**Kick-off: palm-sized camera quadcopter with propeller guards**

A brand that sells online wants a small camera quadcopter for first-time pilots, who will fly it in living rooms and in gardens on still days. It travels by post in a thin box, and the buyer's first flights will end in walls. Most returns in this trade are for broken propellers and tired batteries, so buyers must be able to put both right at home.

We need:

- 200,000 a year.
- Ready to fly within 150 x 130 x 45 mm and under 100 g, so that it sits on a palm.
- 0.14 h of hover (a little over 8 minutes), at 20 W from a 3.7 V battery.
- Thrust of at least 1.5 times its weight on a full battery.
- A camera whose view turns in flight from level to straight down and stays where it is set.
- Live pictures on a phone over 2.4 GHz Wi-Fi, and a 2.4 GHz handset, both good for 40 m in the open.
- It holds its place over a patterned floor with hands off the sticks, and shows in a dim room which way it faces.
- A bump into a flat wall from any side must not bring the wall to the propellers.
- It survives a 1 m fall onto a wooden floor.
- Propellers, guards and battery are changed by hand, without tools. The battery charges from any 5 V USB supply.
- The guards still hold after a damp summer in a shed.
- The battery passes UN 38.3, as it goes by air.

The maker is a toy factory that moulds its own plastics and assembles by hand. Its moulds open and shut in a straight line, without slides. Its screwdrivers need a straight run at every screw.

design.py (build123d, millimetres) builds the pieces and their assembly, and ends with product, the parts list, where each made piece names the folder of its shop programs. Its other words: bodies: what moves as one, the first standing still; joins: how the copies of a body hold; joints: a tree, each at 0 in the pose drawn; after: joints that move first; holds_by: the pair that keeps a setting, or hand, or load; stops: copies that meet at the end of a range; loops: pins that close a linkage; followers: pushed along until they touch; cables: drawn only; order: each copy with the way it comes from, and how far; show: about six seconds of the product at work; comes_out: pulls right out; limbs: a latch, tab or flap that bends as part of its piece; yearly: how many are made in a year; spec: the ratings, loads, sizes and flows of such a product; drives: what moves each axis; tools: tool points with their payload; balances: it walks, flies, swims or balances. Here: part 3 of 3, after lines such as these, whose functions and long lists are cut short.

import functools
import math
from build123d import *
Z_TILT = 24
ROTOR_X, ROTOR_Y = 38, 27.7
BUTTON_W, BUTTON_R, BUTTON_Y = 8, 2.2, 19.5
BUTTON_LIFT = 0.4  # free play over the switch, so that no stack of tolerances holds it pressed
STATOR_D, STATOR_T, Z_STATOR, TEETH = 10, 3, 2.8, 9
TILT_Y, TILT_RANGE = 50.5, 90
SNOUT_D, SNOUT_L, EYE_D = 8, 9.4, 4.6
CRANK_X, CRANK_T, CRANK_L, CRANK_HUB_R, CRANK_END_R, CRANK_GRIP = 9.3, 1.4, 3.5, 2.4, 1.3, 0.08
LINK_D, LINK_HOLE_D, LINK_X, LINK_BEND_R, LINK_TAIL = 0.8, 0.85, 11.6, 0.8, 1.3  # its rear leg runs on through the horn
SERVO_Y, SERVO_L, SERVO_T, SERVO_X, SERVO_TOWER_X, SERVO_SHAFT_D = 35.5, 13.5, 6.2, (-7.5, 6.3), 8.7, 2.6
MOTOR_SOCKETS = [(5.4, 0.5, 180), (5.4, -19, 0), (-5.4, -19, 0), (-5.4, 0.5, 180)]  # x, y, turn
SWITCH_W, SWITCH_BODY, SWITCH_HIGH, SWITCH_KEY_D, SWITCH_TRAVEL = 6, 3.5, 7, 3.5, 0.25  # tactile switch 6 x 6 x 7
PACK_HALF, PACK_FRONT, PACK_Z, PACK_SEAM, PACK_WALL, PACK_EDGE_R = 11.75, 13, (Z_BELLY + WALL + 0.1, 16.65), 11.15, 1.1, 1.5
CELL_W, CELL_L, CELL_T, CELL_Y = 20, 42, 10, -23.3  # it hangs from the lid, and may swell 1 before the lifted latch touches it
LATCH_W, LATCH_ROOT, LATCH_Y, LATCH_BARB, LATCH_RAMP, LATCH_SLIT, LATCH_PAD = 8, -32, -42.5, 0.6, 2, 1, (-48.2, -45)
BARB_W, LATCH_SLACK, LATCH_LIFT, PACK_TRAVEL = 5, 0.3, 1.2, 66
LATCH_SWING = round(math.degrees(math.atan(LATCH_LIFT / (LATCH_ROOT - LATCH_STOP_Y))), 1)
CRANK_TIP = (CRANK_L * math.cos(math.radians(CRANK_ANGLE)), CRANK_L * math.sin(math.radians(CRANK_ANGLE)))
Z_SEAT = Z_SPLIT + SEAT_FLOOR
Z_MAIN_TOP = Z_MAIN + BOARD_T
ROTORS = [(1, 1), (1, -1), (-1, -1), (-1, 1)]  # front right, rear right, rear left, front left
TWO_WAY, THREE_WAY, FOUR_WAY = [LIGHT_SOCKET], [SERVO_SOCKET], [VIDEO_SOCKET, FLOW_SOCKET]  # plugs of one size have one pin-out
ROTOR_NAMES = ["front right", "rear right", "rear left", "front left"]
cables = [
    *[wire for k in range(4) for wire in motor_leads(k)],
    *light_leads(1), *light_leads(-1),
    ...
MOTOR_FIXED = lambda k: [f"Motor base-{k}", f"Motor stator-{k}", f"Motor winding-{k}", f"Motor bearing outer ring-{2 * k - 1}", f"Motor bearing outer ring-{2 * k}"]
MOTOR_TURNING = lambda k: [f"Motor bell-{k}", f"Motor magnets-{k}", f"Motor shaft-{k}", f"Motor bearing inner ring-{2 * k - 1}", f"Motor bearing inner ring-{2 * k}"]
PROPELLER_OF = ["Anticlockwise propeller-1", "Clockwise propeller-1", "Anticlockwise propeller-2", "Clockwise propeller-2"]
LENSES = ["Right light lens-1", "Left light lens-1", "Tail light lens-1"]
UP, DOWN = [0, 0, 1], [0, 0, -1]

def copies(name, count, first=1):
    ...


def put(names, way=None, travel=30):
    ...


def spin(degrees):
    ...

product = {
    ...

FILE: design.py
    "bodies": {
        "frame": ["Duct frame-1"],
        **{f"{name} rotor": [*MOTOR_TURNING(k + 1), PROPELLER_OF[k]] for k, name in enumerate(ROTOR_NAMES)},
        "camera": ["Camera front shell-1", "Camera rear shell-1", "Camera module-1", "Camera foam-1", *copies("Tilt crank", 2), *copies("Camera screw", 4)],
        "link": ["Tilt link-1"],
        "horn": ["Servo horn-1"],
        "button": ["Button-1"],
        "switch key": ["Switch key-1"],
        "battery": ["Battery tray-1", "Battery lid-1", "Cell-1", "Battery board-1", *copies("Blade socket", 2)],
    },
    "joins": [
        *[[propeller, f"Motor shaft-{k + 1}", "press"] for k, propeller in enumerate(PROPELLER_OF)],
        *[[name, "Belly-1", "glue"] for name in copies("Foot", 4)],  # self-adhesive
        *[[name, "Duct frame-1", "glue"] for name in LENSES],
        *[[name, "Duct frame-1", "snap"] for name in ("Right guard-1", "Left guard-1", "Top panel-1")],
        *[[name, "Camera front shell-1", "press"] for name in copies("Tilt crank", 2)],
        *[[name, "Main board-1", "solder"] for name in (*copies("Motor socket", 4), "Two-way socket-1", "Three-way socket-1", *copies("Four-way socket", 2), "Switch body-1", "Battery header-1", *copies("Tail lamp", 2))],
        *[[f"{kind} plug-{k + 1}", f"{kind} socket-{k + 1}", "press"] for kind, places in (("Motor", MOTOR_SOCKETS), ("Two-way", TWO_WAY), ("Three-way", THREE_WAY), ("Four-way", FOUR_WAY)) for k in range(len(places))],  # held by their contacts' springs
        ["Flex socket-1", "Video board-1", "solder"],
        *[[name, "Battery board-1", "solder"] for name in copies("Blade socket", 2)],
        *[["Barometer frame-1", name, "glue"] for name in ("Main board-1", "Barometer foam-1")],  # the frame is adhesive on both faces; no glue lies over the sensor
        ["Camera foam-1", "Camera module-1", "glue"],  # self-adhesive
        ["Servo case-1", "Deck-1", "glue"],  # hot melt, which takes up the cradle's play and peels off for a repair
        ["Flow module-1", "Belly-1", "glue"],
        *[[name, "Belly-1", "glue"] for name in copies("Light board", 2)],
        ["Cell-1", "Battery lid-1", "glue"],  # double-sided tape
        ["Battery lid-1", "Battery tray-1", "weld"],  # ultrasonic; the rims are drawn as welded, without the energy director
    ],
    "joints": [
        *[{"name": f"{name} rotor", "type": "hinge", "on": "frame", "moves": f"{name} rotor", "at": [sx * ROTOR_X, sy * ROTOR_Y, Z_SEAT + Z_STATOR], "axis": [0, 0, sx * sy]} for name, (sx, sy) in zip(ROTOR_NAMES, ROTORS)],
        {"name": "camera tilt", "type": "hinge", "on": "frame", "moves": "camera", "at": [0, TILT_Y, Z_TILT], "axis": [-1, 0, 0], "range": [0, TILT_RANGE]},
        {"name": "servo horn", "type": "hinge", "on": "frame", "moves": "horn", "at": [SERVO_TOWER_X, SERVO_Y, Z_TILT], "axis": [-1, 0, 0]},
        {"name": "link", "type": "hinge", "on": "camera", "moves": "link", "at": [CRANK_X + CRANK_T / 2, TILT_Y + CRANK_TIP[0], Z_TILT + CRANK_TIP[1]], "axis": [1, 0, 0]},
        {"name": "button", "type": "slide", "on": "frame", "moves": "button", "at": [0, BUTTON_Y, Z_MAIN_TOP + SWITCH_HIGH], "axis": DOWN, "range": [-BUTTON_LIFT, SWITCH_TRAVEL], "holds_by": ["Button-1", "Switch key-1"]},
        {"name": "switch key", "type": "slide", "on": "frame", "moves": "switch key", "at": [0, BUTTON_Y, Z_MAIN_TOP + SWITCH_BODY], "axis": DOWN, "range": [0, SWITCH_TRAVEL], "holds_by": ["Switch key-1", "Switch body-1"]},
        # the pack is drawn out at the tail to be charged
        {"name": "battery", "type": "slide", "on": "frame", "moves": "battery", "at": [0, CELL_Y, PACK_SEAM], "axis": [0, -1, 0], "range": [0, PACK_TRAVEL], "comes_out": True,
         "after": {"battery latch": LATCH_SWING}, "holds_by": ["Battery tray-1", "Belly-1"]},
    ],
    "limbs": [{"name": "battery latch", "of": "Battery tray-1", "box": [[-LATCH_W / 2 - 0.2, LATCH_PAD[0] - 0.2, 0], [LATCH_W / 2 + 0.2, LATCH_ROOT, PACK_Z[0] + PACK_WALL + 0.2]],
               "at": [0, LATCH_ROOT, PACK_Z[0] + PACK_WALL / 2], "axis": [-1, 0, 0], "range": [0, LATCH_SWING]}],
    "stops": [
        {"joint": "button", "at": -BUTTON_LIFT, "between": ["Button-1", "Top panel-1"]},
        {"joint": "switch key", "at": SWITCH_TRAVEL, "between": ["Switch key-1", "Switch body-1"]},
        {"joint": "battery", "at": 0, "between": ["Battery tray-1", "Battery header-1"]},
    ],
    "followers": [{"joint": "switch key", "between": ["Switch key-1", "Button-1"], "toward": -1}],
    "loops": [{"between": ["link", "horn"], "at": [CRANK_X + CRANK_T / 2, SERVO_Y + CRANK_TIP[0], Z_TILT + CRANK_TIP[1]], "axis": [1, 0, 0]}],
    # The two O-rings hold the pod with 2.2 mN m of friction, well under the servo's 6.
    # 15000 KV gives 0.64 mN m an ampere. A rotor lifts its 22 g at 28000 rpm with 1.1 mN m and 2.1 A; on a full cell it gives 42 g at 38000 rpm with 2.1 mN m and 3.7 A
    "drives": [
        *[{"joint": f"{name} rotor", "by": [f"Motor stator-{k + 1}", f"Motor magnets-{k + 1}"], "rated": 0.0012, "peak": 0.0021, "speed": 228000} for k, name in enumerate(ROTOR_NAMES)],
        {"joint": "camera tilt", "by": ["Servo case-1", "Servo horn-1"], "rated": 0.006, "peak": 0.015, "speed": 60},
    ],
    "tools": [{"on": "Camera front shell-1", "at": [0, TILT_Y + SNOUT_L, Z_TILT], "payload_kg": 0}],
    "cables": cables,
    "order": [
        put("Belly-1"),
        put("Flow module-1", UP),
        {"group": "video", "steps": [put("Video board-1"), put("Flex socket-1", UP)]},
        put("@video", UP),
        {"group": "camera", "steps": [
            put("Camera front shell-1"), put("Camera module-1", [0, -1, 0]), put("Camera foam-1", [0, -1, 0]), put("Camera rear shell-1", [0, -1, 0]), put(copies("Camera screw", 4), [0, -1, 0]),
            *[put(f"{name}-{k}", [side, 0, 0]) for k, side in ((1, 1), (2, -1)) for name in ("Tilt bush", "Tilt crank")], put("Tilt link-1", [1, 0, 0])]},
        put("@camera", UP),  # its flex goes straight in through the fork's wall, and is latched while the socket lies open from above
        put("Deck-1", UP),
        put([*copies("Short screw", 2), *copies("Long screw", 2)], UP),
        {"put": ["Servo case-1", "Servo horn-1"], "path": [[-LINK_TAIL - CRANK_T - 0.3, 0, 0], [0, 0, 30]]},
        {"group": "controller", "steps": [
            put("Main board-1"), put([*copies("Motor socket", 4), "Two-way socket-1", "Three-way socket-1", *copies("Four-way socket", 2)], UP), put(["Switch body-1", "Switch key-1"], UP), put("Battery header-1", DOWN),
            put(copies("Tail lamp", 2), UP), put("Barometer frame-1", UP), put("Barometer foam-1", UP)]},
        put("@controller", UP),
        put(copies("Short screw", 4, 3), UP),
        put(copies("Light board", 2), UP),
        put(["Two-way plug-1", "Three-way plug-1", *copies("Four-way plug", 2)], UP),
        {"group": "ducts", "steps": [
            put("Duct frame-1"), put(LENSES, DOWN), *[put([*MOTOR_FIXED(k), *MOTOR_TURNING(k)], UP) for k in range(1, 5)], put(copies("Motor screw", 12), DOWN)]},
        put("@ducts", UP, 40),
        put(copies("Shell screw", 6), DOWN),
        *[{"put": copies("Motor plug", 2, first), "path": [[0, 0, 5], [-side, 0, 0], [0, 0, 30]]} for first, side in ((1, 1), (3, -1))],
        put("Button-1", UP),
        put("Top panel-1", UP),
        put(copies("Foot", 4), DOWN),
        put(PROPELLER_OF, UP),
        put(["Right guard-1", "Left guard-1"], UP),
        {"group": "battery", "steps": [
            put("Battery tray-1"),
            {"group": "charger", "steps": [put("Battery board-1"), put(copies("Blade socket", 2), UP)]}, put("@charger", UP),
            {"group": "lid", "steps": [put("Battery lid-1"), put("Cell-1", DOWN)]}, put("@lid", UP)]},
        put("@battery", [0, -1, 0], 75),
    ],
    "show": [
        {"move": {"button": SWITCH_TRAVEL}, "seconds": 0.3},
        {"move": {"button": 0}, "light": True, "seconds": 0.3},
        {"move": spin(720), "seconds": 1},
        {"move": {**spin(2880), "camera tilt": TILT_RANGE}, "seconds": 2, "steady": True},
        {"move": {**spin(5040), "camera tilt": 0}, "seconds": 2, "steady": True},
        {"move": spin(5400), "seconds": 0.6},
    ],
    "spec": {"size": [136, 118, None], "grams": 80, "volts": 3.7, "watts": 20, "run_hours": 0.14},
}
